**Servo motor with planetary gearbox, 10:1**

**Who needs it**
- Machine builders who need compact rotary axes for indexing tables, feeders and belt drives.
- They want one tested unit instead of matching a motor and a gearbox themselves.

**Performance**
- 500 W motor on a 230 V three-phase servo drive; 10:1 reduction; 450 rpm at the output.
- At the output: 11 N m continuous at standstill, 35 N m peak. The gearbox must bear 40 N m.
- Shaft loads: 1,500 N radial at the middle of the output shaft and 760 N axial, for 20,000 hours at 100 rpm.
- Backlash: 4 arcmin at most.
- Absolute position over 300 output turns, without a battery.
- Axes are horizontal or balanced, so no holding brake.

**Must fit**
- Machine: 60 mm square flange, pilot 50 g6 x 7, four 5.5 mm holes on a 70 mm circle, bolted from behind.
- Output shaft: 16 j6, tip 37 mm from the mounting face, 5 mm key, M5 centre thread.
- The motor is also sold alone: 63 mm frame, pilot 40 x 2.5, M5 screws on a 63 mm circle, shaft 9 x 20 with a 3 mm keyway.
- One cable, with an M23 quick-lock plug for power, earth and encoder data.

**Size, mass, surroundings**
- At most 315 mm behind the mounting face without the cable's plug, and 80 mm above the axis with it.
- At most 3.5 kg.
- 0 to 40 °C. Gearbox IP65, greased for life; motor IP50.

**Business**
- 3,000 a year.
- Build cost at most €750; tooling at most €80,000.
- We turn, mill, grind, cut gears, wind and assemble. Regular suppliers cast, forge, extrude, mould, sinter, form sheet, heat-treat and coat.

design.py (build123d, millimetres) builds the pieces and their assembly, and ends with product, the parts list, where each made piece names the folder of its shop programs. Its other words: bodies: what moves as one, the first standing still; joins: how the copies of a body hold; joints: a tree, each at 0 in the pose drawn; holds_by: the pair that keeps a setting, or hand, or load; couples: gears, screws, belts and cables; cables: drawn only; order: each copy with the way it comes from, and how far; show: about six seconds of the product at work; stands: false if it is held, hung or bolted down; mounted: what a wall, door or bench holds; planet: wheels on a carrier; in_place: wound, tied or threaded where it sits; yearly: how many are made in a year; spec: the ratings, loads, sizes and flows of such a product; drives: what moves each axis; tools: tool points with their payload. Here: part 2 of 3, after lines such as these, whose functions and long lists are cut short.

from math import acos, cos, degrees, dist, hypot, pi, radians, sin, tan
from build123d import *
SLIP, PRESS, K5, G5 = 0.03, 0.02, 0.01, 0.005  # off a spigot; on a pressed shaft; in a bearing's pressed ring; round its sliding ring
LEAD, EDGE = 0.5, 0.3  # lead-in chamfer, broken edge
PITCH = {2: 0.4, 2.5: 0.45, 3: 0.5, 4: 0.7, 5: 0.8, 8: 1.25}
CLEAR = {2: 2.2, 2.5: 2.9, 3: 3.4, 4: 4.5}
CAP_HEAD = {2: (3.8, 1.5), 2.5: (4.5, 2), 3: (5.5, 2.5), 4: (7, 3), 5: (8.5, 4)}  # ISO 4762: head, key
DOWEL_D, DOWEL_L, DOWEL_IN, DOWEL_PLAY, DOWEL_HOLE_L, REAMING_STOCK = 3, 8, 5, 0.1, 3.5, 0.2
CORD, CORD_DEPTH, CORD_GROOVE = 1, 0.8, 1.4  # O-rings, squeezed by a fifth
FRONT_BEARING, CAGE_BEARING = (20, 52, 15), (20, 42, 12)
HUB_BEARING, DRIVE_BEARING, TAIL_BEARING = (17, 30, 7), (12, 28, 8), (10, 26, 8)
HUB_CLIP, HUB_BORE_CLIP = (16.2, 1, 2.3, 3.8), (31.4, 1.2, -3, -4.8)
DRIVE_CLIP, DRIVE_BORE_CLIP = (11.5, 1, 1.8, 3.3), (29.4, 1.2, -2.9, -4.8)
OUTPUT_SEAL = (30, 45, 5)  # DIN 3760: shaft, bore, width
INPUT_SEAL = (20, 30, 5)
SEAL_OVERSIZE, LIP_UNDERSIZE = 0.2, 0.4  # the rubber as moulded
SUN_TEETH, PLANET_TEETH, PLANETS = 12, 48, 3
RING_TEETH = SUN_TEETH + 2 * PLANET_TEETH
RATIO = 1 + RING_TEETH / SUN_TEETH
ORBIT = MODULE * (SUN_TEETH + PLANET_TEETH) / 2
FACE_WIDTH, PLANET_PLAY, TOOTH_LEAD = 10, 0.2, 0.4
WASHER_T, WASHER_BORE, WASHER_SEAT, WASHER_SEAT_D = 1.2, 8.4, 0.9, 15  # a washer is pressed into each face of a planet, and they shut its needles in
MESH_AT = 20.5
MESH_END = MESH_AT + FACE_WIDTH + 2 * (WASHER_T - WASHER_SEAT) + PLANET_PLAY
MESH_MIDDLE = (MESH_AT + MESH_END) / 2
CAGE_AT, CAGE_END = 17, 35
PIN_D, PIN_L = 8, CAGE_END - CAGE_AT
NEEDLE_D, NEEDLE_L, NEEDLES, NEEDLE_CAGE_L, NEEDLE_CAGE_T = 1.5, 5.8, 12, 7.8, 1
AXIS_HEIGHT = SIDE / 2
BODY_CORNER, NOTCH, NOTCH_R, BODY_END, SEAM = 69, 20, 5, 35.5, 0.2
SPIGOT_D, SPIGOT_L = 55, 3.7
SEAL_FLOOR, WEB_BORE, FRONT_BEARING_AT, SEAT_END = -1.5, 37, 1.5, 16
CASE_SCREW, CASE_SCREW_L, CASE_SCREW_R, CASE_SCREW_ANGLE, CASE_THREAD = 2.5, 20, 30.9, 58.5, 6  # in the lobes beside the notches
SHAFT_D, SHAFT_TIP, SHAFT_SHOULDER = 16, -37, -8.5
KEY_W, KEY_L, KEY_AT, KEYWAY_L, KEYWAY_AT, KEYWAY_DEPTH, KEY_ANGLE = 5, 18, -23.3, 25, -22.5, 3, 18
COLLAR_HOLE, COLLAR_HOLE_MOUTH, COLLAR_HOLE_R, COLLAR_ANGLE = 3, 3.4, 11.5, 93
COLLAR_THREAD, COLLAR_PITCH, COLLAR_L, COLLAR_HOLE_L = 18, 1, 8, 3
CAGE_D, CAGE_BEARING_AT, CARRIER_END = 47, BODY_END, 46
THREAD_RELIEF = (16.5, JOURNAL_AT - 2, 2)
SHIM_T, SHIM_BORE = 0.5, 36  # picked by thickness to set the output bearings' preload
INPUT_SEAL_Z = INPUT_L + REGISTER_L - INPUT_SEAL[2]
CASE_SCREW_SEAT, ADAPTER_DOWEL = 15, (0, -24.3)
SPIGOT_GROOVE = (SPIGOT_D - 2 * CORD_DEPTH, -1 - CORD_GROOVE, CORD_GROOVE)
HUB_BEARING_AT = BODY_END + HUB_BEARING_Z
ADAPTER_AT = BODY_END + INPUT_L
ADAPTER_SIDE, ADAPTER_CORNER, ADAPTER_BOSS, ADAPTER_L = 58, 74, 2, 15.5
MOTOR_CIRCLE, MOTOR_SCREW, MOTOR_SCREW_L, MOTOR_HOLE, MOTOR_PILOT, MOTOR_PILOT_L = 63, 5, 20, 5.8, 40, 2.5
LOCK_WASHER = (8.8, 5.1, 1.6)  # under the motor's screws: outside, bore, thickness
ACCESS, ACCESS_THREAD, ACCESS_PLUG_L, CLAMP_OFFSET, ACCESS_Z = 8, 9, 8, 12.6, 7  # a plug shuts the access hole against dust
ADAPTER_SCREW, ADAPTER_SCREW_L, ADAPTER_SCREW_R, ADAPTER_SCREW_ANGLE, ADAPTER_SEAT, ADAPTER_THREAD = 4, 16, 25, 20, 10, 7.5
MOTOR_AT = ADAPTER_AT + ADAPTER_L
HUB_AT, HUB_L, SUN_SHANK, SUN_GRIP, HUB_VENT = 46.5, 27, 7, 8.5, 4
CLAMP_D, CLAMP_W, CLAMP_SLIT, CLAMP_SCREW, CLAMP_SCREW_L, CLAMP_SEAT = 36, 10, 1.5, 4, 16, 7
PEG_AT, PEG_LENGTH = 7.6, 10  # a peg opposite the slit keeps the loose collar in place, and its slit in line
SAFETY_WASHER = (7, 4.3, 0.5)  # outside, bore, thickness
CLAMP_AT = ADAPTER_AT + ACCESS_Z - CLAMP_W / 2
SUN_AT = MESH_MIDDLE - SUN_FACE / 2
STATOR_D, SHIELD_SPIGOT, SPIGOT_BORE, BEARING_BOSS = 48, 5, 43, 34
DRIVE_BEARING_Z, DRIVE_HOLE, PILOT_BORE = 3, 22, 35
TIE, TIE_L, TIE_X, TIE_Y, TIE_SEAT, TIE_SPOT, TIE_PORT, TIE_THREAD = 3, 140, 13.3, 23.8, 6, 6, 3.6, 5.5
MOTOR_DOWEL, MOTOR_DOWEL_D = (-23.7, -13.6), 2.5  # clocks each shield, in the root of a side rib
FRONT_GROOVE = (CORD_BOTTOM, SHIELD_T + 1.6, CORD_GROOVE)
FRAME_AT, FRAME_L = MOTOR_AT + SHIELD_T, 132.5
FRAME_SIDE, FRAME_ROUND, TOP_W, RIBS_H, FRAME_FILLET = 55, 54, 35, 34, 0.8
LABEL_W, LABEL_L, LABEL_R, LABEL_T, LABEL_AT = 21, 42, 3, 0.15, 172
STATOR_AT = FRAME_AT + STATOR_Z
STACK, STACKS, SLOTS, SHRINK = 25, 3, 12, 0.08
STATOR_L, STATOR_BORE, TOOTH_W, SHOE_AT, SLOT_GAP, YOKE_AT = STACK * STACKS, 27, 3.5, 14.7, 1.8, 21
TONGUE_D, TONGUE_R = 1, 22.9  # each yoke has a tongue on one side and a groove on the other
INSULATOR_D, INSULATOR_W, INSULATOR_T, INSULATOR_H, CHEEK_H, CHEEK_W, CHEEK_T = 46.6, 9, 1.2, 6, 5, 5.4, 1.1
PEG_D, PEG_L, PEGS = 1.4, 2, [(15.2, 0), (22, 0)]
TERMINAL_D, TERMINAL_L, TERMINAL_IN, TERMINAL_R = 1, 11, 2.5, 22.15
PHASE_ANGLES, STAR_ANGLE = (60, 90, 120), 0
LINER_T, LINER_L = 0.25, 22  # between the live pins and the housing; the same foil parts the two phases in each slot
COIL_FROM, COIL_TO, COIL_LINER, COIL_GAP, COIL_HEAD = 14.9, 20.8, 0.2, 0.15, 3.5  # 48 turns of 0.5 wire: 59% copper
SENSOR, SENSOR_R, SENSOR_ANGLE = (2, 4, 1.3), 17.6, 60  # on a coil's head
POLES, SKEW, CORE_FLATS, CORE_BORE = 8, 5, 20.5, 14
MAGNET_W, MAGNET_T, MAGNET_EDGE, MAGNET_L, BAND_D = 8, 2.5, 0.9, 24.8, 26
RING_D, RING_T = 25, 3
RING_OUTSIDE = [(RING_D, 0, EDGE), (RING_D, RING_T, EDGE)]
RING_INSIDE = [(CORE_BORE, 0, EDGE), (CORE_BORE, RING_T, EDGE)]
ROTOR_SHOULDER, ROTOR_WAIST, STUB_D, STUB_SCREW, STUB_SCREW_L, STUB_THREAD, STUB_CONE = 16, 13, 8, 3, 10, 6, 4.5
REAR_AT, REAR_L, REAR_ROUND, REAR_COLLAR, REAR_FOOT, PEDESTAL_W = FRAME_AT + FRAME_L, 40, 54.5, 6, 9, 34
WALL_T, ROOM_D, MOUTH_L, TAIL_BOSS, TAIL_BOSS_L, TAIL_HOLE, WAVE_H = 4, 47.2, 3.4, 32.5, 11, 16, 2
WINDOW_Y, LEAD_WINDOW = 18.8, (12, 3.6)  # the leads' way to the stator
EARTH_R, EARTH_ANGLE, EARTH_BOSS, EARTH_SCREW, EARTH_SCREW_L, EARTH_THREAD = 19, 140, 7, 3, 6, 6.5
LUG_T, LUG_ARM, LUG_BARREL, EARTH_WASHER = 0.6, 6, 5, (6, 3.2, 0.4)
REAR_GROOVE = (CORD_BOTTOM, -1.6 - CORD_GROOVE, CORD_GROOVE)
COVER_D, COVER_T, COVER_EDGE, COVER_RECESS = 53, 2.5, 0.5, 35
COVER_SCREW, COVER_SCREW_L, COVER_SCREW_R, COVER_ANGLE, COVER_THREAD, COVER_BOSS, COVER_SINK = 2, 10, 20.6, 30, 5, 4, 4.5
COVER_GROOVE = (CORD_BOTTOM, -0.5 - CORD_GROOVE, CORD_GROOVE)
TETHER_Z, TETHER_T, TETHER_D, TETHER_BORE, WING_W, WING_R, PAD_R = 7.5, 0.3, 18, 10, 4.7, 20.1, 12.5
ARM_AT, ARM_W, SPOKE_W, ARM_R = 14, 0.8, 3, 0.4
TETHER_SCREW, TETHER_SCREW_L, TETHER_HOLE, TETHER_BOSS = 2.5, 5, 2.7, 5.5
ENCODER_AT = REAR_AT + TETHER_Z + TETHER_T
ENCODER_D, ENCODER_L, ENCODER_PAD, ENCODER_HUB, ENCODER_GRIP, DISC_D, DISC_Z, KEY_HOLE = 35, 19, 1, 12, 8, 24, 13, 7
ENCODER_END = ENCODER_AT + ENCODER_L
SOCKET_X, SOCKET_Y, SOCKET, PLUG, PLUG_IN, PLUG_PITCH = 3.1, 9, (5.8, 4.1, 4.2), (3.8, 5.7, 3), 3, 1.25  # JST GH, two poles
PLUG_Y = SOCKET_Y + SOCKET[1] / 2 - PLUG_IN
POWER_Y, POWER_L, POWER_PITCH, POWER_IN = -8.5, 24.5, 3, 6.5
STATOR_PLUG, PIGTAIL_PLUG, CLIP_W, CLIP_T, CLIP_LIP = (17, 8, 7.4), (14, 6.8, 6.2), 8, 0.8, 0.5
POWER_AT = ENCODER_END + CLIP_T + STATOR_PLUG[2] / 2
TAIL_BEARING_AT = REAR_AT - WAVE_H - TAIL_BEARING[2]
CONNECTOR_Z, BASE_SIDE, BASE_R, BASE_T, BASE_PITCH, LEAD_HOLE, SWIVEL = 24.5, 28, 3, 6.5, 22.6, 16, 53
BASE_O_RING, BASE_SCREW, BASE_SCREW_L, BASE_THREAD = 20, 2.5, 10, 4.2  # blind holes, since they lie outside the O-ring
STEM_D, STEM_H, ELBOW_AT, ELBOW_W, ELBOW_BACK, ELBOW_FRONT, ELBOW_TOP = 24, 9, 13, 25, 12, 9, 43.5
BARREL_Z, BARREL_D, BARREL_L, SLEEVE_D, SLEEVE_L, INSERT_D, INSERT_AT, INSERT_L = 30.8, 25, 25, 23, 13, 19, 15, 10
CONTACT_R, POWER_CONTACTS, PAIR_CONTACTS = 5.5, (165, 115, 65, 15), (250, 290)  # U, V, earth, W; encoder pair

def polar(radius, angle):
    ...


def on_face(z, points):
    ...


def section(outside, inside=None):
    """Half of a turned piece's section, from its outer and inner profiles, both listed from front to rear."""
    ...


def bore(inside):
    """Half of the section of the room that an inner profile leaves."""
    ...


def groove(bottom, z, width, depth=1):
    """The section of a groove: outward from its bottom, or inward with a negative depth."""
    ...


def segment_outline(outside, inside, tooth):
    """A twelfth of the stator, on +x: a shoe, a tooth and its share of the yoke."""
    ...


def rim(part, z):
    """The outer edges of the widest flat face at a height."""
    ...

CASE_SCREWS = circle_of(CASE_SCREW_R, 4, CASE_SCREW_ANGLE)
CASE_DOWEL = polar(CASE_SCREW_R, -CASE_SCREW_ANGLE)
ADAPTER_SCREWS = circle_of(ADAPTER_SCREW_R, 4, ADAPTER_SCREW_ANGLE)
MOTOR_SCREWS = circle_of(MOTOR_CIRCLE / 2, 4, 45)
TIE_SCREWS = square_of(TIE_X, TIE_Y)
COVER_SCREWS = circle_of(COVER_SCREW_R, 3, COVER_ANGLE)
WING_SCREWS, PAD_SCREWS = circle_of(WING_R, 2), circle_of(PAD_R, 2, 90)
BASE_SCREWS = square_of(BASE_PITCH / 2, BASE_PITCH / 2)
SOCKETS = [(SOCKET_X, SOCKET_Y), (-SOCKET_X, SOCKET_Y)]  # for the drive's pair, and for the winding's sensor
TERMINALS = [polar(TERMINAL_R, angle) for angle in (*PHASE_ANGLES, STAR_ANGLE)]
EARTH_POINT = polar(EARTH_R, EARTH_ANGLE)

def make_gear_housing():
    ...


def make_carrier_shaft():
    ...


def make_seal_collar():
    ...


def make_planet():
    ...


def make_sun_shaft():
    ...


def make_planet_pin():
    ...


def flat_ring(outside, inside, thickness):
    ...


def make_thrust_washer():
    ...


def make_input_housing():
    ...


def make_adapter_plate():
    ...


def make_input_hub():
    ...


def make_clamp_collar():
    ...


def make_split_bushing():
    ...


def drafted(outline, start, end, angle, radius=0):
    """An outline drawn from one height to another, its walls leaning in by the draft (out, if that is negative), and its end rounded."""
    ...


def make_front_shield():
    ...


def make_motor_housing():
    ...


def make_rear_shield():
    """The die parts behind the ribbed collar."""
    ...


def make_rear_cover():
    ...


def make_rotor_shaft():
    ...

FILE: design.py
def core_outline():
    """A flat for each magnet."""
    with BuildSketch(mode=Mode.PRIVATE) as outline:
        RegularPolygon(CORE_FLATS / 2, POLES, major_radius=False, rotation=180 / POLES)
        fillet(vertices(), 0.5)
    return outline.sketch


def make_rotor_core():
    with BuildPart() as core:
        extrude(core_outline(), STACK)
        with Locations((0, 0, STACK)):
            CounterSinkHole(CORE_BORE / 2, CORE_BORE / 2 + EDGE, counter_sink_angle=90)
    return core.part


def make_balance_ring():
    with BuildPart() as ring:
        revolve(section(RING_OUTSIDE, RING_INSIDE), Axis.Z)
    return ring.part


def make_end_insulator():
    """Caps one end of a segment: a plate of the tooth's shape, with a wall outside the coil and a cheek inside it."""
    with BuildSketch() as plate:
        add(segment_outline(INSULATOR_D, STATOR_BORE + 0.2, TOOTH_W + 2 * COIL_LINER))
        Rectangle(INSULATOR_D + 2, INSULATOR_W, mode=Mode.INTERSECT)
    with BuildSketch() as wall:
        add(plate.sketch)
        Rectangle(2 * YOKE_AT, 2 * INSULATOR_W, mode=Mode.SUBTRACT)
    with BuildPart() as insulator:
        extrude(plate.sketch, INSULATOR_T)
        add(drafted(wall.sketch, INSULATOR_T, INSULATOR_H, 1))
        with BuildSketch(Plane.XY.offset(INSULATOR_T)):
            with Locations((SHOE_AT - CHEEK_T / 2, 0)):
                Rectangle(CHEEK_T, CHEEK_W)
        extrude(amount=CHEEK_H - INSULATOR_T, taper=1)
        with Locations(*PEGS):
            Cone(PEG_D / 2 - 0.05, PEG_D / 2, PEG_L, align=(Align.CENTER, Align.CENTER, Align.MAX))
        with Locations((TERMINAL_R, 0, INSULATOR_H)):
            Hole(TERMINAL_D / 2 + SLIP, TERMINAL_IN)
    return insulator.part


def tether_outline():
    """A cross with a slender arm between each two of its tips: two arms carry the wings, the other two the encoder.
    The arms bend, so the encoder follows the shaft's run-out; they don't stretch, so it cannot turn."""
    frame = 2 * ARM_AT + ARM_W
    with BuildSketch(mode=Mode.PRIVATE) as outline:
        with PolarLocations(0, 2, 45, 180):
            Rectangle(2 * frame, SPOKE_W)
        Rectangle(frame, frame, mode=Mode.INTERSECT)
        Circle(TETHER_D / 2)
        with PolarLocations(ARM_AT, 4):
            Rectangle(ARM_W, frame)
        with PolarLocations(ARM_AT, 2):
            Rectangle(WING_R - ARM_AT, WING_W, align=(Align.MIN, Align.CENTER))
        with PolarLocations(PAD_R, 2, 90):
            Rectangle(ARM_AT - PAD_R, WING_W, align=(Align.MIN, Align.CENTER))
        with Locations(*WING_SCREWS, *PAD_SCREWS):
            Circle(WING_W / 2)
        fillet(outline.vertices().filter_by(lambda v: abs(v.X) < ARM_AT + ARM_W and abs(abs(v.Y) - PAD_R) > 0.01 and min(abs(v.X), abs(v.Y)) > 1), ARM_R)
        Circle(TETHER_BORE / 2, mode=Mode.SUBTRACT)
        with Locations(*WING_SCREWS, *PAD_SCREWS):
            Circle(TETHER_HOLE / 2, mode=Mode.SUBTRACT)
    return outline.sketch


def make_encoder_tether():
    with BuildPart() as tether:
        extrude(tether_outline(), TETHER_T)
    return tether.part


# ---------------------------------------------------------------- bought pieces
def make_connector_base():
    with BuildPart() as base:
        with BuildSketch():
            RectangleRounded(BASE_SIDE, BASE_SIDE, BASE_R)
            Circle(LEAD_HOLE / 2, mode=Mode.SUBTRACT)
            with Locations(*BASE_SCREWS):
                Circle(CLEAR[BASE_SCREW] / 2, mode=Mode.SUBTRACT)
        extrude(amount=BASE_T)
        revolve(groove(BASE_O_RING - CORD_GROOVE + CORD, 0, CORD_DEPTH, CORD_GROOVE), Axis.Z, mode=Mode.SUBTRACT)
        chamfer(rim(base, BASE_T), LEAD)
        revolve(section([(STEM_D + 3, BASE_T), (STEM_D, STEM_H), (INSERT_D, STEM_H), (INSERT_D, STEM_H + 6, LEAD)],
                        [(LEAD_HOLE, BASE_T), (LEAD_HOLE, STEM_H + 6)]), Axis.Z)
    return base.part


def make_connector_elbow():
    """Swivels on the base; its mouth looks along +x."""
    barrel, half = Plane((0, 0, BARREL_Z), x_dir=(0, 1, 0), z_dir=(1, 0, 0)), ELBOW_W / 2
    head = [(half - 4, ELBOW_AT), (half, ELBOW_AT + 8), (half, ELBOW_TOP - 8), (half - 7, ELBOW_TOP)]
    with BuildPart() as elbow:
        with BuildSketch(Plane.YZ.offset(-ELBOW_BACK)):
            Polygon(*head, *[(-y, z) for y, z in head[::-1]], align=None)
            fillet(vertices(), 3)
        extrude(amount=ELBOW_BACK + ELBOW_FRONT)
        chamfer(faces().sort_by(Axis.X)[0].edges(), 2)
        revolve(section([(STEM_D - 1, STEM_H + 0.05, LEAD), (STEM_D - 1, ELBOW_AT - 1), (STEM_D - 0.4, ELBOW_AT + 1), (STEM_D - 0.4, BARREL_Z)]), Axis.Z)
        with BuildSketch(barrel):
            Circle(BARREL_D / 2 - 0.1)
        extrude(amount=BARREL_L)
        chamfer(faces().sort_by(Axis.X)[-1].edges(), 1)
        with BuildSketch(Plane.YZ.offset(-ELBOW_BACK)):  # the lid in its back
            with Locations((0, BARREL_Z - 2.5)):
                SlotOverall(23, 16, rotation=90)
        extrude(amount=0.5, mode=Mode.SUBTRACT)
        revolve(bore([(INSERT_D + 0.1, STEM_H), (INSERT_D + 0.1, STEM_H + 6.1), (INSERT_D - 1, STEM_H + 6.1), (INSERT_D - 1, BARREL_Z + 6)]), Axis.Z, mode=Mode.SUBTRACT)
        with BuildSketch(barrel):
            Circle(INSERT_D / 2)
        extrude(amount=BARREL_L, mode=Mode.SUBTRACT)
    return elbow.part


def make_connector_sleeve():
    with BuildPart() as sleeve:
        revolve(section([(SLEEVE_D, 0), (SLEEVE_D, SLEEVE_L - 2, EDGE), (SLEEVE_D - 2, SLEEVE_L - 2), (SLEEVE_D - 2, SLEEVE_L, EDGE)], [(INSERT_D, 0), (INSERT_D, SLEEVE_L, EDGE)]), Axis.Z)
        revolve(groove(SLEEVE_D - 1.6, 2, 1.5), Axis.Z, mode=Mode.SUBTRACT)
        with Locations((0, INSERT_D / 2, SLEEVE_L / 2 - 1)):  # keys the plug
            Box(2, 1.6, SLEEVE_L - 2)
    return sleeve.part


def contacts():
    return [polar(CONTACT_R, angle) for angle in POWER_CONTACTS], [polar(CONTACT_R, angle) for angle in PAIR_CONTACTS]


def make_connector_insert():
    with BuildPart() as insert:
        Cylinder(INSERT_D / 2, INSERT_L, align=(Align.CENTER, Align.CENTER, Align.MIN))
        for points, pin in zip(contacts(), (2, 1)):
            with on_face(INSERT_L, points):
                Cylinder(pin / 2, SLEEVE_L - 2, align=(Align.CENTER, Align.CENTER, Align.MIN))
    return insert.part


def make_stator_core():
    """One segment."""
    with BuildPart() as core:
        with BuildSketch():
            add(segment_outline(STATOR_D + SHRINK, STATOR_BORE, TOOTH_W))
            with Locations(polar(TONGUE_R, 180 / SLOTS)):
                Circle(TONGUE_D / 2)
            with Locations(polar(TONGUE_R, -180 / SLOTS)):
                Circle((TONGUE_D + SLIP) / 2, mode=Mode.SUBTRACT)
        extrude(amount=STATOR_L)
        revolve(section([(STATOR_D + SHRINK + 2 * SLIP, 0, EDGE), (STATOR_D + SHRINK + 2 * SLIP, STATOR_L, EDGE)]), Axis.Z, mode=Mode.INTERSECT)
        with on_face(0, PEGS), Locations((0, 0, 0), (0, 0, STATOR_L)):
            Cylinder(PEG_D / 2 + SLIP, 2 * PEG_L + 0.8, mode=Mode.SUBTRACT)
    return core.part


def make_phase_separator():
    """Stands in the slot on +x, as long as the coils."""
    with BuildPart() as foil:
        with Locations((COIL_FROM, 0, STATOR_L / 2)):
            Box(YOKE_AT / cos(pi / SLOTS) - COIL_FROM - 0.1, LINER_T, STATOR_L + 2 * (INSULATOR_T + COIL_HEAD), align=(Align.MIN, Align.CENTER, Align.CENTER))
    return foil.part


def make_winding_sensor():
    with BuildPart() as sensor:
        Box(*SENSOR, align=(Align.CENTER, Align.CENTER, Align.MIN))
    return sensor.part


def make_coil():
    """Wound round the segment on +x, over both insulators; it fills its half of each slot."""
    with BuildPart() as coil:
        for u in COIL_FROM, COIL_TO:
            half = u * tan(pi / SLOTS) - COIL_GAP
            with BuildSketch(Plane.YZ.offset(u)):
                with Locations((0, STATOR_L / 2)):
                    RectangleRounded(2 * half, STATOR_L + 2 * (INSULATOR_T + COIL_HEAD), half - 1)
        loft()
        with Locations((COIL_FROM, 0, STATOR_L / 2)):
            Box(COIL_TO, TOOTH_W + 2 * COIL_LINER, STATOR_L + 2 * INSULATOR_T, mode=Mode.SUBTRACT)
    return coil.part


def make_magnet():
    """A loaf on the core's flat toward +x."""
    seat, half = CORE_FLATS / 2, MAGNET_W / 2
    with BuildPart() as magnet:
        with BuildSketch():
            with BuildLine():
                Polyline((seat + MAGNET_EDGE, half), (seat, half), (seat, -half), (seat + MAGNET_EDGE, -half))
                ThreePointArc((seat + MAGNET_EDGE, -half), (seat + MAGNET_T, 0), (seat + MAGNET_EDGE, half))
            make_face()
        extrude(amount=MAGNET_L)
    return magnet.part


def make_encoder_body():
    """Holds the bearings, the optics, the gears that count turns and the board; its cap has two sockets."""
    with BuildPart() as body:
        revolve(section([(ENCODER_D, ENCODER_PAD, LEAD), (ENCODER_D, ENCODER_L, 1)],
                        [(ENCODER_HUB + 0.1, ENCODER_PAD), (ENCODER_HUB + 0.1, 4.95), (ENCODER_HUB + 2.1, 4.95), (ENCODER_HUB + 2.1, 8.05), (ENCODER_HUB + 0.1, 8.05),
                         (ENCODER_HUB + 0.1, DISC_Z - 1), (DISC_D + 1, DISC_Z - 1), (DISC_D + 1, DISC_Z + 2), (KEY_HOLE, DISC_Z + 2), (KEY_HOLE, ENCODER_L)]), Axis.Z)
        with Locations(*PAD_SCREWS):
            Cylinder(WING_W / 2, ENCODER_PAD, align=(Align.CENTER, Align.CENTER, Align.MIN))
            Hole(TETHER_SCREW / 2, TETHER_SCREW_L + 1)
        with on_face(ENCODER_L, SOCKETS):
            Box(*SOCKET, align=(Align.CENTER, Align.CENTER, Align.MIN))
        with on_face(ENCODER_L + SOCKET[2] / 2, [(x, PLUG_Y) for x, _ in SOCKETS]):
            add(make_encoder_plug(PLUG[0] - PRESS), mode=Mode.SUBTRACT)
    return body.part


def make_encoder_shaft():
    with BuildPart() as shaft:
        revolve(section([(ENCODER_HUB, ENCODER_PAD), (ENCODER_HUB, 5), (ENCODER_HUB + 2, 5), (ENCODER_HUB + 2, 8), (ENCODER_HUB, 8), (ENCODER_HUB, DISC_Z),
                         (DISC_D, DISC_Z), (DISC_D, DISC_Z + 1)],
                        [(STUB_D, ENCODER_PAD, EDGE), (STUB_D, ENCODER_PAD + ENCODER_GRIP), (CLEAR[STUB_SCREW], ENCODER_PAD + ENCODER_GRIP),
                         (CLEAR[STUB_SCREW], DISC_Z + 1)]), Axis.Z)
    return shaft.part


def make_encoder_plug(width=PLUG[0]):
    with BuildPart() as plug:
        Box(width, *PLUG[1:], align=(Align.CENTER, Align.MIN, Align.CENTER))
        with Locations((0, 0, PLUG[2] / 2)):  # keying rib
            Box(1.2, PLUG[1], 0.6, align=(Align.CENTER, Align.MIN, Align.CENTER))
    return plug.part


def make_pigtail_plug(width=PIGTAIL_PLUG[1]):
    """Its nose at x = 0; one bevelled corner keys it."""
    with BuildPart() as plug:
        Box(PIGTAIL_PLUG[0], width, PIGTAIL_PLUG[2], align=(Align.MIN, Align.CENTER, Align.CENTER))
        chamfer(plug.edges().filter_by(Axis.X).group_by(Axis.Z)[-1].sort_by(Axis.Y)[-1], 1)
    return plug.part


def make_stator_plug():
    """Its mouth at x = 0."""
    with BuildPart() as plug:
        Box(*STATOR_PLUG, align=(Align.MAX, Align.CENTER, Align.CENTER))
        with Locations((-POWER_IN, 0, 0)):
            add(make_pigtail_plug(PIGTAIL_PLUG[1] - PRESS), mode=Mode.SUBTRACT)
    return plug.part


def make_plug_clip():
    """Two barbed arms on a self-adhesive foot."""
    half, top = STATOR_PLUG[1] / 2, CLIP_T + STATOR_PLUG[2]
    arm = [(half + CLIP_T, 0), (half + CLIP_T, top + 1.2), (half, top + 1.2), (half - CLIP_LIP, top), (half, top), (half, CLIP_T)]
    with BuildPart() as clip:
        with BuildSketch(Plane.YZ):
            Polygon(*arm, *[(-y, z) for y, z in arm[::-1]], align=None)
        extrude(amount=CLIP_W / 2, both=True)
    return clip.part


def make_earth_lug():
    with BuildPart() as lug:
        with BuildSketch():
            Circle(2.8)
            Rectangle(LUG_ARM + 1, 2.6, align=(Align.MIN, Align.CENTER))
            Circle(1.6, mode=Mode.SUBTRACT)
        extrude(amount=LUG_T)
        with Locations((LUG_ARM, 0, 0)):  # the crimp barrel, bent up
            Cylinder(1.5, LUG_BARREL, align=(Align.CENTER, Align.CENTER, Align.MIN))
    return lug.part


def make_lead_grommet():
    """Lines the window in the bearing wall, with a lip on each side."""
    with BuildPart() as grommet:
        for grow, start, end in (0, 0, WALL_T), (0.6, -0.8, 0), (1.2, WALL_T, WALL_T + 0.8):
            with BuildSketch(Plane.XY.offset(start)):
                SlotOverall(LEAD_WINDOW[0] + grow, LEAD_WINDOW[1] + grow)
                SlotOverall(LEAD_WINDOW[0] - 1.4, LEAD_WINDOW[1] - 1.4, mode=Mode.SUBTRACT)
            extrude(amount=end - start)
    return grommet.part


def make_label():
    with BuildPart() as label:
        with BuildSketch():
            RectangleRounded(LABEL_W, LABEL_L, LABEL_R)
        extrude(amount=LABEL_T)
    return label.part


def make_key():
    with BuildPart() as key:
        Box(KEY_W, KEY_W, KEY_L, align=(Align.MIN, Align.CENTER, Align.CENTER))
        chamfer(key.edges().filter_by(Axis.Z), EDGE)
    return key.part

def make_lip_seal(shaft, outside, width):
    """Its closed face at z = 0, with a shallow ring and eight ribs in it; the lip points to +z."""
    with BuildPart() as seal:
        revolve(section([(outside + SEAL_OVERSIZE, 0, LEAD), (outside + SEAL_OVERSIZE, width, EDGE)],
                        [(shaft + 1.6, 0), (shaft + 1.6, 0.5), (shaft + 0.4, 0.5), (shaft + 0.4, 1), (shaft + 1.6, 1.6),
                         (shaft - LIP_UNDERSIZE, width - 1.4), (shaft - LIP_UNDERSIZE, width - 1),
                         (shaft + 1, width - 0.4), (shaft + 3.6, width - 0.4), (shaft + 3.6, 1.6), (outside - 2.6, 1.6), (outside - 2.6, width)]), Axis.Z)
        with BuildSketch():
            Circle(outside / 2 - 1.6)
            Circle(shaft / 2 + 2.4, mode=Mode.SUBTRACT)
            with PolarLocations(outside / 2, 8, 20):
                Rectangle(outside / 2, 1.4, mode=Mode.SUBTRACT)
        extrude(amount=0.3, mode=Mode.SUBTRACT)
    return seal.part


def make_bearing(inside, outside, width):
    """The inner ring with its raceway, and the outer ring with the balls and shields, drawn as one."""
    land, edge, track = 0.32 * (outside - inside), EDGE, width / 5
    rib = inside + land
    race = [(rib, width / 2 - track), (rib - land / 4, width / 2), (rib, width / 2 + track)]
    with BuildPart() as inner:
        revolve(section([(rib, 0), *race, (rib, width)], [(inside, 0, edge), (inside, width, edge)]), Axis.Z)
    with BuildPart() as outer:
        revolve(section([(outside, 0, edge), (outside, width, edge)],
                        [(outside - land, 0), (outside - land, EDGE), (rib + 0.1, EDGE), *[(d + 0.1, z) for d, z in race], (rib + 0.1, width - EDGE),
                         (outside - land, width - EDGE), (outside - land, width)]), Axis.Z)
    return inner.part, outer.part


def make_needle_cage():
    """The needles and their cage, drawn as one."""
    circle = PIN_D + PRESS + NEEDLE_D
    with BuildPart() as cage:
        Cylinder((circle + NEEDLE_CAGE_T) / 2, NEEDLE_CAGE_L)
        Cylinder((circle - NEEDLE_CAGE_T) / 2, NEEDLE_CAGE_L, mode=Mode.SUBTRACT)
        with PolarLocations(circle / 2, NEEDLES):
            Cylinder(NEEDLE_D / 2, NEEDLE_L)
    return cage.part


def make_circlip(seat, thickness, width, lug):
    """For a shaft, or with negative width and lug for a bore."""
    gap = 10 if width > 0 else 14
    with BuildPart() as clip:
        with BuildSketch():
            Circle(seat / 2 + max(width, 0))
            Circle(seat / 2 + min(width, 0), mode=Mode.SUBTRACT)
            eyes = [polar(seat / 2 + lug * 0.53, side * (gap + 80 * abs(lug) / seat)) for side in (-1, 1)]
            with Locations(*eyes):
                Circle(abs(lug) * 0.47)
                Circle(abs(lug) * 0.2, mode=Mode.SUBTRACT)
            Polygon((0, 0), polar(seat, -gap), polar(seat, gap), align=None, mode=Mode.SUBTRACT)
        extrude(amount=thickness)
    return clip.part


def make_wave_spring():
    """Seated on the rear bearing's outer ring, and drawn a little higher than its room."""
    outside, inside, strip, crest = TAIL_BEARING[1] - 0.6, 21.4, 0.3, WAVE_H / 2 - 0.1
    wave = [(x, crest * cos(2 * pi * x / 11.7)) for x in [k * 11.7 / 8 for k in range(-10, 11)]]
    with BuildPart() as spring:
        with BuildSketch(Plane.XZ):
            with BuildLine():
                upper = Spline([(x, z + (WAVE_H + strip) / 2) for x, z in wave])
                lower = Spline([(x, z + (WAVE_H - strip) / 2) for x, z in wave])
                Line(upper @ 0, lower @ 0)
                Line(upper @ 1, lower @ 1)
            make_face()
        extrude(amount=outside, both=True)
        revolve(section([(outside, -1), (outside, WAVE_H + 1)], [(inside, -1), (inside, WAVE_H + 1)]), Axis.Z, mode=Mode.INTERSECT)
    return spring.part


def make_o_ring(inside):
    with BuildPart() as ring:
        Torus((inside + CORD) / 2, CORD / 2)
    return ring.part


def make_pin(d, length, edge):
    with BuildPart() as pin:
        revolve(section([(d, 0, edge), (d, length, edge)]), Axis.Z)
    return pin.part


def make_cap_screw(size, length):
    head, key = CAP_HEAD[size]
    with BuildPart() as screw:
        revolve(section([(size, -length, 0.12 * size), (size, 0), (head, 0), (head, size, 0.1 * size)]), Axis.Z)
        with BuildSketch(Plane.XY.offset(size)):
            RegularPolygon(key / 2, 6, major_radius=False)
        extrude(amount=-0.55 * size, mode=Mode.SUBTRACT)
    return screw.part


def make_access_plug():
    with BuildPart() as plug:
        revolve(section([(ACCESS, -ACCESS_PLUG_L, LEAD), (ACCESS, 0, LEAD)]), Axis.Z)
        with BuildSketch():
            RegularPolygon(ACCESS / 4, 6, major_radius=False)
        extrude(amount=-ACCESS / 2, mode=Mode.SUBTRACT)
    return plug.part


def make_cover_screw():
    with BuildPart() as screw:
        revolve(section([(COVER_SCREW, -COVER_SCREW_L, 0.2), (COVER_SCREW, (COVER_SCREW - COVER_SINK) / 2), (COVER_SINK, 0)]), Axis.Z)
        with BuildSketch():
            RegularPolygon(0.65, 6, major_radius=False)
        extrude(amount=-0.8, mode=Mode.SUBTRACT)
    return screw.part


# ---------------------------------------------------------------- assembly
def at(station, point=(0, 0), turn=0, forward=False):
    """Lays a piece's z along the axis, pointing to the rear (or forward), with its origin at a station."""
    axis = Location(Plane((0, station, AXIS_HEIGHT), x_dir=(-1, 0, 0), z_dir=(0, 1, 0)))
    return axis * Pos(*point) * Rot(0, 0, turn) * Rot(0, 180 * forward, 0)


def spot(station, point=(0, 0)):
    return [-point[0], station, AXIS_HEIGHT + point[1]]


PLANET_ANGLES = [KEY_ANGLE + 360 * k / PLANETS for k in range(PLANETS)]
PLANET_PLACES = [polar(ORBIT, angle) for angle in PLANET_ANGLES]
ON_BASE = Pos(0, REAR_AT + CONNECTOR_Z, AXIS_HEIGHT + FRAME_SIDE / 2)
ELBOW = ON_BASE * Rot(0, 0, 90 - SWIVEL)
BARREL = ELBOW * Location(Plane((0, 0, BARREL_Z), x_dir=(0, 1, 0), z_dir=(1, 0, 0)))
STATOR_END = STATOR_AT + STATOR_L
COIL_TOP = STATOR_END + INSULATOR_T + COIL_HEAD
SEGMENT_ANGLES = [360 * k / SLOTS for k in range(SLOTS)]
POWER_JOINT = STATOR_PLUG[0] - POWER_L / 2
ON_CLAMP = at(CLAMP_AT + CLAMP_W / 2, (CLAMP_OFFSET, CLAMP_SEAT)) * Rot(-90, 0, 0)
ON_EARTH = at(REAR_AT - TAIL_BOSS_L, EARTH_POINT, EARTH_ANGLE - 80, forward=True)

if __name__ == "__main__":
    front_inner, front_outer = make_bearing(*FRONT_BEARING)
    cage_inner, cage_outer = make_bearing(*CAGE_BEARING)
    hub_inner, hub_outer = make_bearing(*HUB_BEARING)
    drive_inner, drive_outer = make_bearing(*DRIVE_BEARING)
    tail_inner, tail_outer = make_bearing(*TAIL_BEARING)
    planet, planet_pin, washer, needle_cage = make_planet(), make_planet_pin(), make_thrust_washer(), make_needle_cage()
    core, magnet, balance_ring = make_rotor_core(), make_magnet(), make_balance_ring()
    segment, separator = make_stator_core(), make_phase_separator()
    insulator, coil, terminal = make_end_insulator(), make_coil(), make_pin(TERMINAL_D, TERMINAL_L, 0.2)
    dowel, motor_dowel, motor_o_ring = make_pin(DOWEL_D, DOWEL_L, EDGE), make_pin(MOTOR_DOWEL_D, DOWEL_L, EDGE), make_o_ring(STATOR_D - 2 * CORD)
    case_screw, adapter_screw = make_cap_screw(CASE_SCREW, CASE_SCREW_L), make_cap_screw(ADAPTER_SCREW, ADAPTER_SCREW_L)
    motor_screw, tie_screw, cover_screw = make_cap_screw(MOTOR_SCREW, MOTOR_SCREW_L), make_cap_screw(TIE, TIE_L), make_cover_screw()
    tether_screw, encoder_plug = make_cap_screw(TETHER_SCREW, TETHER_SCREW_L), make_encoder_plug()
    base_screw, lock_washer = make_cap_screw(BASE_SCREW, BASE_SCREW_L), flat_ring(*LOCK_WASHER)
    assembly = Compound(children=[
        at(0) * make_gear_housing(),  # Gear housing-1
        at(SEAL_FLOOR - OUTPUT_SEAL[2]) * make_lip_seal(*OUTPUT_SEAL),  # Output seal-1
        at(BODY_END + SPIGOT_GROOVE[1] + CORD_GROOVE / 2) * make_o_ring(SPIGOT_D - 2 * CORD),  # Gearbox O ring-1
        at(0, turn=KEY_ANGLE) * make_carrier_shaft(),  # Carrier shaft-1
        at(KEY_AT, polar(SHAFT_D / 2 - KEYWAY_DEPTH, KEY_ANGLE), KEY_ANGLE) * make_key(),  # Output key-1
        at(0, turn=COLLAR_ANGLE) * make_seal_collar(),  # Seal collar-1
        at(FRONT_BEARING_AT) * front_inner,  # Front bearing inner ring-1
        at(FRONT_BEARING_AT) * front_outer,  # Front bearing outer ring-1
        at(CAGE_BEARING_AT) * cage_inner,  # Cage bearing inner ring-1
        at(CAGE_BEARING_AT) * cage_outer,  # Cage bearing outer ring-1
        at(CAGE_BEARING_AT + CAGE_BEARING[2]) * flat_ring(CAGE_BEARING[1] - 0.1, SHIM_BORE, SHIM_T),  # Preload shim-1
        *[at(MESH_MIDDLE - FACE_WIDTH / 2, p, a * (1 - RING_TEETH / PLANET_TEETH)) * planet for p, a in zip(PLANET_PLACES, PLANET_ANGLES)],  # Planet
        *[at(CAGE_AT, p) * planet_pin for p in PLANET_PLACES],  # Planet pin
        *[at(station, p) * washer for p in PLANET_PLACES for station in (MESH_AT + PLANET_PLAY / 2, MESH_END - PLANET_PLAY / 2 - WASHER_T)],  # Thrust washer
        *[at(MESH_MIDDLE, p) * needle_cage for p in PLANET_PLACES],  # Needle cage
        at(SUN_AT, turn=180 / SUN_TEETH + RATIO * KEY_ANGLE) * make_sun_shaft(),  # Sun shaft-1
        at(BODY_END) * make_input_housing(),  # Input housing-1
        *[at(BODY_END + CASE_SCREW_SEAT, p) * case_screw for p in CASE_SCREWS],  # Case screw
        at(BODY_END + DOWEL_IN - DOWEL_L, CASE_DOWEL) * dowel,  # Dowel-1
        at(ADAPTER_AT - DOWEL_IN, ADAPTER_DOWEL) * dowel,  # Dowel-2
        at(HUB_BEARING_AT) * hub_inner,  # Hub bearing inner ring-1
        at(HUB_BEARING_AT) * hub_outer,  # Hub bearing outer ring-1
        at(HUB_BEARING_AT - HUB_CLIP[1]) * make_circlip(*HUB_CLIP),  # Hub circlip-1
        at(HUB_BEARING_AT + HUB_BEARING[2], turn=180) * make_circlip(*HUB_BORE_CLIP),  # Hub bore circlip-1
        at(BODY_END + INPUT_SEAL_Z + INPUT_SEAL[2], forward=True) * make_lip_seal(*INPUT_SEAL),  # Input seal-1
        at(HUB_AT) * make_input_hub(),  # Input hub-1
        at(HUB_AT + HUB_L) * make_split_bushing(),  # Split bushing-1
        at(CLAMP_AT) * make_clamp_collar(),  # Clamp collar-1
        at(CLAMP_AT + CLAMP_W / 2, (-PEG_AT, 0)) * Rot(0, -90, 0) * make_pin(DOWEL_D, PEG_LENGTH, EDGE),  # Collar peg-1
        ON_CLAMP * flat_ring(*SAFETY_WASHER),  # Safety washer-1
        ON_CLAMP * Pos(0, 0, SAFETY_WASHER[2]) * make_cap_screw(CLAMP_SCREW, CLAMP_SCREW_L),  # Clamp screw-1
        at(ADAPTER_AT) * make_adapter_plate(),  # Adapter plate-1
        *[at(ADAPTER_AT + ADAPTER_SEAT, p) * adapter_screw for p in ADAPTER_SCREWS],  # Adapter screw
        at(ADAPTER_AT + ACCESS_Z, (CLAMP_OFFSET, ADAPTER_SIDE / 2 - EDGE)) * Rot(-90, 0, 0) * make_access_plug(),  # Access plug-1
        at(MOTOR_AT) * make_front_shield(),  # Front shield-1
        *[at(FRAME_AT, p) * lock_washer for p in MOTOR_SCREWS],  # Lock washer
        *[at(FRAME_AT + LOCK_WASHER[2], p) * motor_screw for p in MOTOR_SCREWS],  # Motor screw
        *[at(MOTOR_AT + TIE_SEAT, p, forward=True) * tie_screw for p in TIE_SCREWS],  # Tie screw
        at(MOTOR_AT + DRIVE_BEARING_Z) * drive_inner,  # Drive bearing inner ring-1
        at(MOTOR_AT + DRIVE_BEARING_Z) * drive_outer,  # Drive bearing outer ring-1
        at(MOTOR_AT + DRIVE_BEARING_Z - DRIVE_CLIP[1]) * make_circlip(*DRIVE_CLIP),  # Rotor circlip-1
        at(MOTOR_AT + DRIVE_BEARING_Z - DRIVE_BORE_CLIP[1], turn=180) * make_circlip(*DRIVE_BORE_CLIP),  # Shield circlip-1
        at(MOTOR_AT + FRONT_GROOVE[1] + CORD_GROOVE / 2) * motor_o_ring,  # Motor O ring-1
        at(REAR_AT + REAR_GROOVE[1] + CORD_GROOVE / 2) * motor_o_ring,  # Motor O ring-2
        at(REAR_AT + REAR_L + COVER_GROOVE[1] + CORD_GROOVE / 2) * motor_o_ring,  # Motor O ring-3
        at(FRAME_AT) * make_motor_housing(),  # Motor housing-1
        at(FRAME_AT + DOWEL_IN - DOWEL_L, MOTOR_DOWEL) * motor_dowel,  # Motor dowel-1
        at(REAR_AT - DOWEL_IN, MOTOR_DOWEL) * motor_dowel,  # Motor dowel-2
        Pos(0, LABEL_AT, AXIS_HEIGHT + FRAME_SIDE / 2) * make_label(),  # Label-1
        *[at(STATOR_AT, turn=a) * segment for a in SEGMENT_ANGLES],  # Stator core
        *[place * insulator for a in SEGMENT_ANGLES for place in (at(STATOR_AT, turn=a + 180, forward=True), at(STATOR_END, turn=a))],  # End insulator
        *[at(STATOR_AT, turn=a) * coil for a in SEGMENT_ANGLES],  # Coil
        *[at(STATOR_AT, turn=a + 180 / SLOTS) * separator for a in SEGMENT_ANGLES],  # Phase separator
        at(COIL_TOP, polar(SENSOR_R, SENSOR_ANGLE), SENSOR_ANGLE) * make_winding_sensor(),  # Winding sensor-1
        *[at(STATOR_END + INSULATOR_H - TERMINAL_IN, p) * terminal for p in TERMINALS],  # Terminal pin
        at(STATOR_END) * flat_ring(STATOR_D - SLIP, STATOR_D - SLIP - 2 * LINER_T, LINER_L),  # Insulating liner-1
        at(MOTOR_AT) * make_rotor_shaft(),  # Rotor shaft-1
        *[at(STATOR_AT + row * STACK, turn=row * SKEW) * Pos(0, 0, STACK) * Rot(180, 0, 0) * core for row in range(STACKS)],  # Rotor core
        *[at(STATOR_AT + row * STACK + (STACK - MAGNET_L) / 2, turn=row * SKEW + 360 * k / POLES) * magnet for row in range(STACKS) for k in range(POLES)],  # Magnet
        at(STATOR_AT) * flat_ring(BAND_D, CORE_FLATS + 2 * MAGNET_T, STATOR_L),  # Rotor band-1
        *[at(station) * balance_ring for station in (STATOR_AT - RING_T, STATOR_END)],  # Balance ring
        at(TAIL_BEARING_AT) * tail_inner,  # Tail bearing inner ring-1
        at(TAIL_BEARING_AT) * tail_outer,  # Tail bearing outer ring-1
        at(REAR_AT - WAVE_H) * make_wave_spring(),  # Wave spring-1
        at(REAR_AT) * make_rear_shield(),  # Rear shield-1
        at(REAR_AT, (0, WINDOW_Y)) * make_lead_grommet(),  # Lead grommet-1
        ON_EARTH * make_earth_lug(),  # Earth lug-1
        ON_EARTH * Pos(0, 0, LUG_T) * flat_ring(*EARTH_WASHER),  # Earth washer-1
        ON_EARTH * Pos(0, 0, LUG_T + EARTH_WASHER[2]) * make_cap_screw(EARTH_SCREW, EARTH_SCREW_L),  # Earth screw-1
        at(REAR_AT + TETHER_Z) * make_encoder_tether(),  # Encoder tether-1
        *[at(REAR_AT + TETHER_Z, p, forward=True) * tether_screw for p in PAD_SCREWS],  # Tether screw
        *[at(ENCODER_AT, p) * tether_screw for p in WING_SCREWS],  # Tether screw
        at(ENCODER_AT) * make_encoder_body(),  # Encoder body-1
        at(ENCODER_AT) * make_encoder_shaft(),  # Encoder shaft with disc-1
        at(ENCODER_AT + DISC_Z + 1) * make_cap_screw(STUB_SCREW, STUB_SCREW_L),  # Encoder screw-1
        *[at(ENCODER_END + SOCKET[2] / 2, (x, PLUG_Y)) * encoder_plug for x, _ in SOCKETS],  # Encoder plug
        at(ENCODER_END, (POWER_JOINT - STATOR_PLUG[0] / 2, POWER_Y)) * make_plug_clip(),  # Plug clip-1
        at(POWER_AT, (POWER_JOINT, POWER_Y)) * make_stator_plug(),  # Stator plug-1
        at(POWER_AT, (POWER_JOINT - POWER_IN, POWER_Y)) * make_pigtail_plug(),  # Pigtail plug-1
        at(REAR_AT + REAR_L) * make_rear_cover(),  # Rear cover-1
        *[at(REAR_AT + REAR_L + COVER_T, p) * cover_screw for p in COVER_SCREWS],  # Cover screw
        ON_BASE * Pos(0, 0, CORD_DEPTH / 2) * make_o_ring(BASE_O_RING),  # Connector O ring-1
        ON_BASE * make_connector_base(),  # Connector base-1
        *[ON_BASE * Pos(x, y, BASE_T) * base_screw for x, y in BASE_SCREWS],  # Connector screw
        ELBOW * make_connector_elbow(),  # Connector elbow-1
        BARREL * Pos(0, 0, BARREL_L) * make_connector_sleeve(),  # Connector sleeve-1
        BARREL * Pos(0, 0, INSERT_AT) * make_connector_insert(),  # Connector insert-1
    ])


# ---------------------------------------------------------------- leads and product
LEAD_D, LEAD_PITCH, LEAD_BEND, PAIR_D, SENSOR_LEAD_D, WIRE_D = 1.5, 1.6, 4.6, 1, 0.8, 0.5
LEAD_R, LOOP_R, LOOP_ANGLE, DROP_ANGLE, DROP_STEP = 20.6, 15.8, 32, 118, 4.6  # the leads' ways beside and behind the encoder
COIL_START, COIL_END = COIL_TO - 1, COIL_FROM + 0.8


def lead(d, finish, *points):
    """A lead through (place, direction) pairs, or (body, place, direction) where it isn't on the frame."""
    return {"d": d, "finish": finish, "through": [["frame", *p] if len(p) == 2 else list(p) for p in points]}


def place_of(location, x=0, y=0, z=0):
    return list((location * Pos(x, y, z)).position)


def from_contact(point):
    """The start of a lead, in the crimp behind a contact of the receptacle."""
    return "elbow", place_of(BARREL, *point, INSERT_AT), [*polar(-1, 90 - SWIVEL), 0]


def backward(points):
    return [(place, [-v for v in way]) for place, way in points[::-1]]


def from_plug(side, row, layer):
    """From one end of the power plugs, in a wide loop behind the encoder: slack to unplug them, to swivel, and to draw the shield back."""
    station, y = POWER_AT + (layer - 0.5) * POWER_PITCH, POWER_Y - (row - 0.5) * POWER_PITCH
    bend, angle = LEAD_BEND + row * LEAD_PITCH, 90 - side * (90 - LOOP_ANGLE)
    return [(spot(station, (side * POWER_L / 2, y)), (-side, 0, 0)), (spot(station, (side * (POWER_L / 2 + bend), y + bend)), UP),
            (spot(station, polar(LOOP_R + row * LEAD_PITCH, angle)), along(angle + 90 - 90 * side))]


def pigtail(contact, row, layer):
    """From the receptacle down through the pedestal to its plug."""
    station, x = POWER_AT + (layer - 1.5) * POWER_PITCH, (row + 1.5) * LEAD_PITCH
    return [from_contact(contact), *[(spot(station, (x, FRAME_SIDE / 2 + up)), DOWN) for up in (STEM_H, -2)], *backward(from_plug(1, row, layer))]


def through_wall(lane):
    """Forward through the grommet in the bearing wall."""
    return [(spot(station, (lane, WINDOW_Y)), FRONT) for station in (REAR_AT + TETHER_Z - 1, REAR_AT - SHIELD_SPIGOT)]


def to_stator(row, layer):
    """From the plug over the encoder's rim, and forward beside it."""
    place = 2 * layer + 1 - row
    return [*from_plug(-1, row, layer), (spot(ENCODER_END - LEAD_BEND, polar(LEAD_R, DROP_ANGLE - place * DROP_STEP)), FRONT),
            *through_wall((place - 2.5) * LEAD_PITCH)]


def from_encoder(x):
    return spot(ENCODER_END + SOCKET[2] / 2, (x, PLUG_Y + PLUG[1])), UP


def along(angle):
    """The way round the stator at an angle."""
    x, y = polar(1, angle + 90)
    return -x, 0, y


def coil_link(angle, level):
    """The end of one coil, sleeved and soldered to the start of the next of its phase."""
    step = 360 * len(PHASE_ANGLES) / SLOTS
    return lead(WIRE_D, "copper", (spot(COIL_TOP, polar(COIL_END, angle)), REAR),
                *[(spot(level, polar(COIL_START, a)), along(a)) for a in (angle + 15, angle + step / 2, angle + step - 15)],
                (spot(COIL_TOP, polar(COIL_START, angle + step)), FRONT))


def winding(phase):
    """One phase: from its terminal pin through four coils in series to the star pin."""
    first, level = PHASE_ANGLES[phase], COIL_TOP + 3 + phase
    angles = [first + k * 360 * len(PHASE_ANGLES) / SLOTS for k in range(SLOTS // len(PHASE_ANGLES))]
    return [lead(WIRE_D, "copper", (spot(COIL_TOP + 2.5, polar(TERMINAL_R - TERMINAL_D / 2, first)), outward(first + 180)), (spot(COIL_TOP, polar(COIL_START, first)), FRONT)),
            *[coil_link(angle, level) for angle in angles[:-1]],
            lead(WIRE_D, "copper", (spot(COIL_TOP, polar(COIL_END, angles[-1])), REAR),
                 (spot(COIL_TOP + 6.5 + phase, polar(TERMINAL_R - TERMINAL_D / 2, STAR_ANGLE)), outward(STAR_ANGLE)))]


def leads():
    (u, v, earth, w), pair = contacts()
    tips = [(spot(STATOR_END + INSULATOR_H - TERMINAL_IN + TERMINAL_L, p), FRONT) for p in TERMINALS]
    lug = place_of(ON_EARTH, LUG_ARM, 0, LUG_BARREL)
    poles = [("blue plastic", w, 1, 0, [tips[2]]), ("green plastic", earth, 0, 0, [(spot(lug[1], (-1.5 * LEAD_PITCH, WINDOW_Y)), FRONT), (lug, REAR)]),
             ("black plastic", v, 1, 1, [tips[1]]), ("brown plastic", u, 0, 1, [tips[0]])]
    sides = -PLUG_PITCH / 2, PLUG_PITCH / 2
    return [*[lead(LEAD_D, finish, *pigtail(contact, row, layer)) for finish, contact, row, layer, _ in poles],
            *[lead(LEAD_D, finish, *to_stator(row, layer), *end) for finish, _, row, layer, end in poles],
            *[lead(PAIR_D, finish, from_contact(point), *[(spot(ENCODER_END + SOCKET[2] / 2, (x, FRAME_SIDE / 2 + up)), DOWN) for up in (STEM_H, -3)],
                   *backward([from_encoder(SOCKET_X + x)]))
              for point, x, finish in zip(pair, sides, ("blue plastic", "white plastic"))],
            *[lead(SENSOR_LEAD_D, "red plastic", from_encoder(x - SOCKET_X), (spot(ENCODER_END - LEAD_BEND / 2, (x - SOCKET_X, LEAD_R - 1)), FRONT),
                   *through_wall(x + 2 * LEAD_PITCH), (place_of(at(COIL_TOP, polar(SENSOR_R, SENSOR_ANGLE), SENSOR_ANGLE), 0, -x, SENSOR[2]), FRONT)) for x in sides],
            *[wire for phase in range(len(PHASE_ANGLES)) for wire in winding(phase)]]


def copies(name, count, first=1):
    return [f"{name}-{k}" for k in range(first, first + count)]


def made(folder, material, finish, **more):
    return {"folder": folder, "material": material, "finish": finish, **more}


def bought(name, **more):
    return {"bought": name, **more}


def bearing_pieces(piece, name, *grams):
    """With the grams of its two rings, if it isn't a stock size."""
    more = [{"material": "bearing steel 100Cr6", "finish": "steel", "grams": g} for g in grams] or [{}, {}]
    return {f"{piece} inner ring": bought(name, **more[0]), f"{piece} outer ring": bought(name, **more[1])}


def rings(piece):
    return [f"{piece} inner ring-1", f"{piece} outer ring-1"]


def put(names, way, travel):
    return {"put": [names] if isinstance(names, str) else names, "from": list(way), "travel": travel}


def thread(d, start, end, male=False, pitch=None):
    return {"male": male, "d": d, "pitch": pitch or PITCH[d], "from": list(start), "to": list(end)}


FRONT, REAR, UP, DOWN = (0, -1, 0), (0, 1, 0), (0, 0, 1), (0, 0, -1)
STEEL, BLACK, ANODISED, RUBBER = "stainless steel", "black paint", "#26272b anodised aluminium", "black rubber"
CONNECTOR = "M23 quick-lock angled swivel receptacle, 3 + PE + data pair, 630 V 30 A"
ENCODER = "absolute encoder with its electronics, 35 mm, 18 bit, 4096 turns by gears, two-wire DSL 7-12 V, PT1000 input, 115 C, blind hollow shaft 8"
SEGMENTS = copies("Stator core", SLOTS)
PLANET_BODIES = [f"planet {k + 1}" for k in range(PLANETS)]


def outward(angle):
    x, y = polar(1, angle)
    return -x, 0, y


product = {
    "name": "Servo motor with planetary gearbox, 10:1",
    "yearly": 3000,
    "pieces": {
        "Gear housing": made("gear_housing", "stainless steel 420", STEEL),
        "Carrier shaft": made("carrier_shaft", "stainless steel 420", STEEL,
                              threads=[thread(COLLAR_THREAD, (0, 0, SHAFT_SHOULDER), (0, 0, THREAD_RELIEF[1]), True, COLLAR_PITCH)]),
        "Seal collar": made("seal_collar", "stainless steel 420", STEEL,
                            threads=[thread(COLLAR_THREAD, (0, 0, -COLLAR_L), (0, 0, FRONT_BEARING_AT), False, COLLAR_PITCH)]),
        "Planet": made("planet", "nitriding steel 31CrMoV9", "steel"),
        "Planet pin": made("planet_pin", "bearing steel 100Cr6", "steel"),
        "Thrust washer": made("thrust_washer", "steel DC01", "steel"),
        "Sun shaft": made("sun_shaft", "nitriding steel 31CrMoV9", "steel"),
        "Input housing": made("input_housing", "aluminium 6061-T6", ANODISED),
        "Adapter plate": made("adapter_plate", "aluminium 6061-T6", ANODISED),
        "Input hub": made("input_hub", "alloy steel 42CrMo4", "steel"),
        "Clamp collar": made("clamp_collar", "alloy steel 42CrMo4", "blackened steel"),
        "Split bushing": made("split_bushing", "steel C45", "steel"),
        "Front shield": made("front_shield", "aluminium A380", BLACK),
        "Motor housing": made("motor_housing", "aluminium 6063-T6", BLACK),
        "Rear shield": made("rear_shield", "aluminium A380", BLACK),
        "Rear cover": made("rear_cover", "aluminium 6061-T6", BLACK),
        "Rotor shaft": made("rotor_shaft", "steel C45", "steel"),
        "Rotor core": made("rotor_core", "sintered steel", "steel"),
        "Balance ring": made("balance_ring", "brass C360", "brass"),
        "End insulator": made("end_insulator", "PBT-GF30 V0", "black plastic"),
        "Encoder tether": made("encoder_tether", "stainless spring steel 301", STEEL),
        "Output key": bought("parallel key DIN 6885 B 5x5x18", material="steel C45", finish=STEEL),
        "Output seal": bought("radial shaft seal DIN 3760 AS 30x45x5 NBR", material="rubber NBR", finish=RUBBER, grams=9),
        "Input seal": bought("radial shaft seal DIN 3760 AS 20x30x5 FKM", material="rubber FKM", finish=RUBBER, grams=4),
        "Gearbox O ring": bought("ORING 53x1"),
        "Motor O ring": bought("ORING 46x1"),
        "Connector O ring": bought("ORING 20x1"),
        **bearing_pieces("Front bearing", "deep groove ball bearing 6304, 20x52x15", 45, 99),
        **bearing_pieces("Cage bearing", "BEARING 6004"),
        **bearing_pieces("Hub bearing", "deep groove ball bearing 6903 C3, 17x30x7", 6, 12),
        **bearing_pieces("Drive bearing", "deep groove ball bearing 6001-2Z C3, 12x28x8", 7, 15),
        **bearing_pieces("Tail bearing", "BEARING 6000"),
        "Needle cage": bought("needle roller and cage assembly K 8x11x8", material="bearing steel 100Cr6", finish="steel", grams=1.5),
        "Preload shim": bought("bearing shim ring 36x42x0.5", material="spring steel", finish="steel"),
        "Hub circlip": bought("circlip DIN 471 17x1", material="spring steel", finish="blackened steel", flexible=True),
        "Hub bore circlip": bought("circlip DIN 472 30x1.2", material="spring steel", finish="blackened steel", flexible=True),
        "Rotor circlip": bought("circlip DIN 471 12x1", material="spring steel", finish="blackened steel", flexible=True),
        "Shield circlip": bought("circlip DIN 472 28x1.2", material="spring steel", finish="blackened steel", flexible=True),
        "Wave spring": bought("wave spring washer for a 26 mm bearing, 60 N at 2 mm", material="spring steel", finish="blackened steel", flexible=True),
        "Lock washer": bought("spring lock washer DIN 7980 5, 5.1x8.8x1.6", material="spring steel", finish="blackened steel"),
        "Safety washer": bought("ribbed safety washer DIN 9250 S 4, 4.3x7x0.5", material="spring steel", finish="blackened steel"),
        "Earth washer": bought("serrated lock washer DIN 6798 A 3.2, 3.2x6x0.4", material="spring steel", finish="zinc steel"),
        "Dowel": bought(f"ISO2338 {DOWEL_D}x{DOWEL_L}"),
        "Motor dowel": bought(f"ISO2338 {MOTOR_DOWEL_D}x{DOWEL_L}"),
        "Collar peg": bought(f"ISO2338 {DOWEL_D}x{PEG_LENGTH}"),
        "Case screw": bought(f"ISO4762 M{CASE_SCREW}x{CASE_SCREW_L} 12.9"),
        "Adapter screw": bought(f"ISO4762 M{ADAPTER_SCREW}x{ADAPTER_SCREW_L}"),
        "Clamp screw": bought(f"ISO4762 M{CLAMP_SCREW}x{CLAMP_SCREW_L} 12.9"),
        "Motor screw": bought(f"ISO4762 M{MOTOR_SCREW}x{MOTOR_SCREW_L}"),
        "Tie screw": bought(f"motor through bolt M{TIE}x{TIE_L}, socket head, 8.8", material="bolt steel 23MnB4", finish="zinc steel",
                            threads=[thread(TIE, (0, 0, 18 - TIE_L), (0, 0, -TIE_L), True)]),
        "Earth screw": bought(f"ISO4762 M{EARTH_SCREW}x{EARTH_SCREW_L}"),
        "Tether screw": bought(f"ISO4762 M{TETHER_SCREW}x{TETHER_SCREW_L}"),
        "Encoder screw": bought(f"ISO4762 M{STUB_SCREW}x{STUB_SCREW_L}"),
        "Connector screw": bought(f"ISO4762 M{BASE_SCREW}x{BASE_SCREW_L}"),
        "Cover screw": bought(f"ISO10642 M{COVER_SCREW}x{COVER_SCREW_L}"),
        "Access plug": bought(f"hexagon socket set screw M{ACCESS}x{ACCESS_PLUG_L}, flat point, 45H", material="alloy steel 42CrMo4", finish="blackened steel",
                              threads=[thread(ACCESS, (0, 0, 0), (0, 0, -ACCESS_PLUG_L), True)]),

        "Stator core": bought("bonded lamination segment for a 48x27x75 stator, one tooth, M270-35A, epoxy-lined", material="steel DC01", finish="steel", grams=36),
        "Coil": bought("enamelled copper magnet wire 0.5, class H, 48 turns", material="copper", finish="copper", grams=14.5),
        "Phase separator": bought("glass-fibre insulating foil 0.25, class H, strip", material="glass fibre", finish="#d8d2b0 plastic", grams=0.2),
        "Winding sensor": bought("PT1000 winding temperature sensor in a glass-fibre sleeve, reinforced insulation, 200 C", material="glass fibre", finish="white plastic"),
        "Insulating liner": bought("glass-fibre insulating foil 0.25, class H", material="glass fibre", finish="#d8d2b0 plastic", grams=1),
        "Terminal pin": bought("tinned winding terminal pin 1x11", material="brass C260", finish="tin"),
        "Magnet": bought("NdFeB N42SH loaf magnet 24.8x8x2.5", material="steel", finish="nickel", grams=3),
        "Rotor band": bought("glass-fibre banding tape with resin", material="glass fibre", finish="#d8d2b0 plastic", grams=3),
        "Lead grommet": bought("oval cable grommet 12x3.6, silicone", material="silicone", finish=RUBBER),
        "Earth lug": bought("crimp ring terminal M3, 0.75 mm2, angled", material="copper", finish="tin"),
        "Encoder body": bought(ENCODER, material="aluminium 6061-T6", finish="aluminium", grams=60,
                               threads=[thread(TETHER_SCREW, (*p, 0), (*p, TETHER_SCREW_L + 1)) for p in PAD_SCREWS]),
        "Encoder shaft with disc": bought(ENCODER, material="stainless steel 304", finish=STEEL, grams=10),
        # Plugs and receptacle are drawn without their inner contacts, latches and seals
        "Encoder plug": bought("JST GH plug GHR-02V-S", material="PA6", finish="#efe8d4 plastic"),
        "Stator plug": bought("Micro-Fit 3.0 wire-to-wire plug 43020, 4 poles, keyed, 600 V 8.5 A", material="PA6-GF30 V0", finish="black plastic", grams=1.5),
        "Pigtail plug": bought("Micro-Fit 3.0 wire-to-wire plug 43025, 4 poles, keyed, 600 V 8.5 A", material="PA6-GF30 V0", finish="black plastic", grams=1.2),
        "Plug clip": bought("self-adhesive nylon clip 8 mm, acrylic tape, 120 C", material="PA6", finish="#efe8d4 plastic", flexible=True),
        "Connector base": bought(CONNECTOR, material="zinc", finish=BLACK, grams=24),
        "Connector elbow": bought(CONNECTOR, material="zinc", finish=BLACK, grams=68),
        "Connector sleeve": bought(CONNECTOR, material="zinc", finish="nickel", grams=8),
        "Connector insert": bought(CONNECTOR, material="PA6-GF30 V0", finish="black plastic", grams=8),
        "Label": bought("self-adhesive polyester label 42x21", material="PET", finish="white plastic"),
    },
    "bodies": {
        "frame": ["Gear housing-1"],
        "carrier": ["Carrier shaft-1", "Output key-1", "Seal collar-1", "Front bearing inner ring-1", "Cage bearing inner ring-1",
                    *copies("Planet pin", PLANETS), *copies("Needle cage", PLANETS)],
        **{body: [f"Planet-{k + 1}", *copies("Thrust washer", 2, 2 * k + 1)] for k, body in enumerate(PLANET_BODIES)},
        "rotor": ["Rotor shaft-1", "Sun shaft-1", "Input hub-1", "Split bushing-1", "Clamp collar-1", "Clamp screw-1", "Safety washer-1",
                  "Collar peg-1", "Hub circlip-1", "Rotor circlip-1",
                  *[f"{b} bearing inner ring-1" for b in ("Hub", "Drive", "Tail")], *copies("Rotor core", STACKS),
                  *copies("Magnet", STACKS * POLES), "Rotor band-1", *copies("Balance ring", 2), "Encoder shaft with disc-1", "Encoder screw-1"],
        "elbow": ["Connector elbow-1", "Connector sleeve-1", "Connector insert-1"],
    },
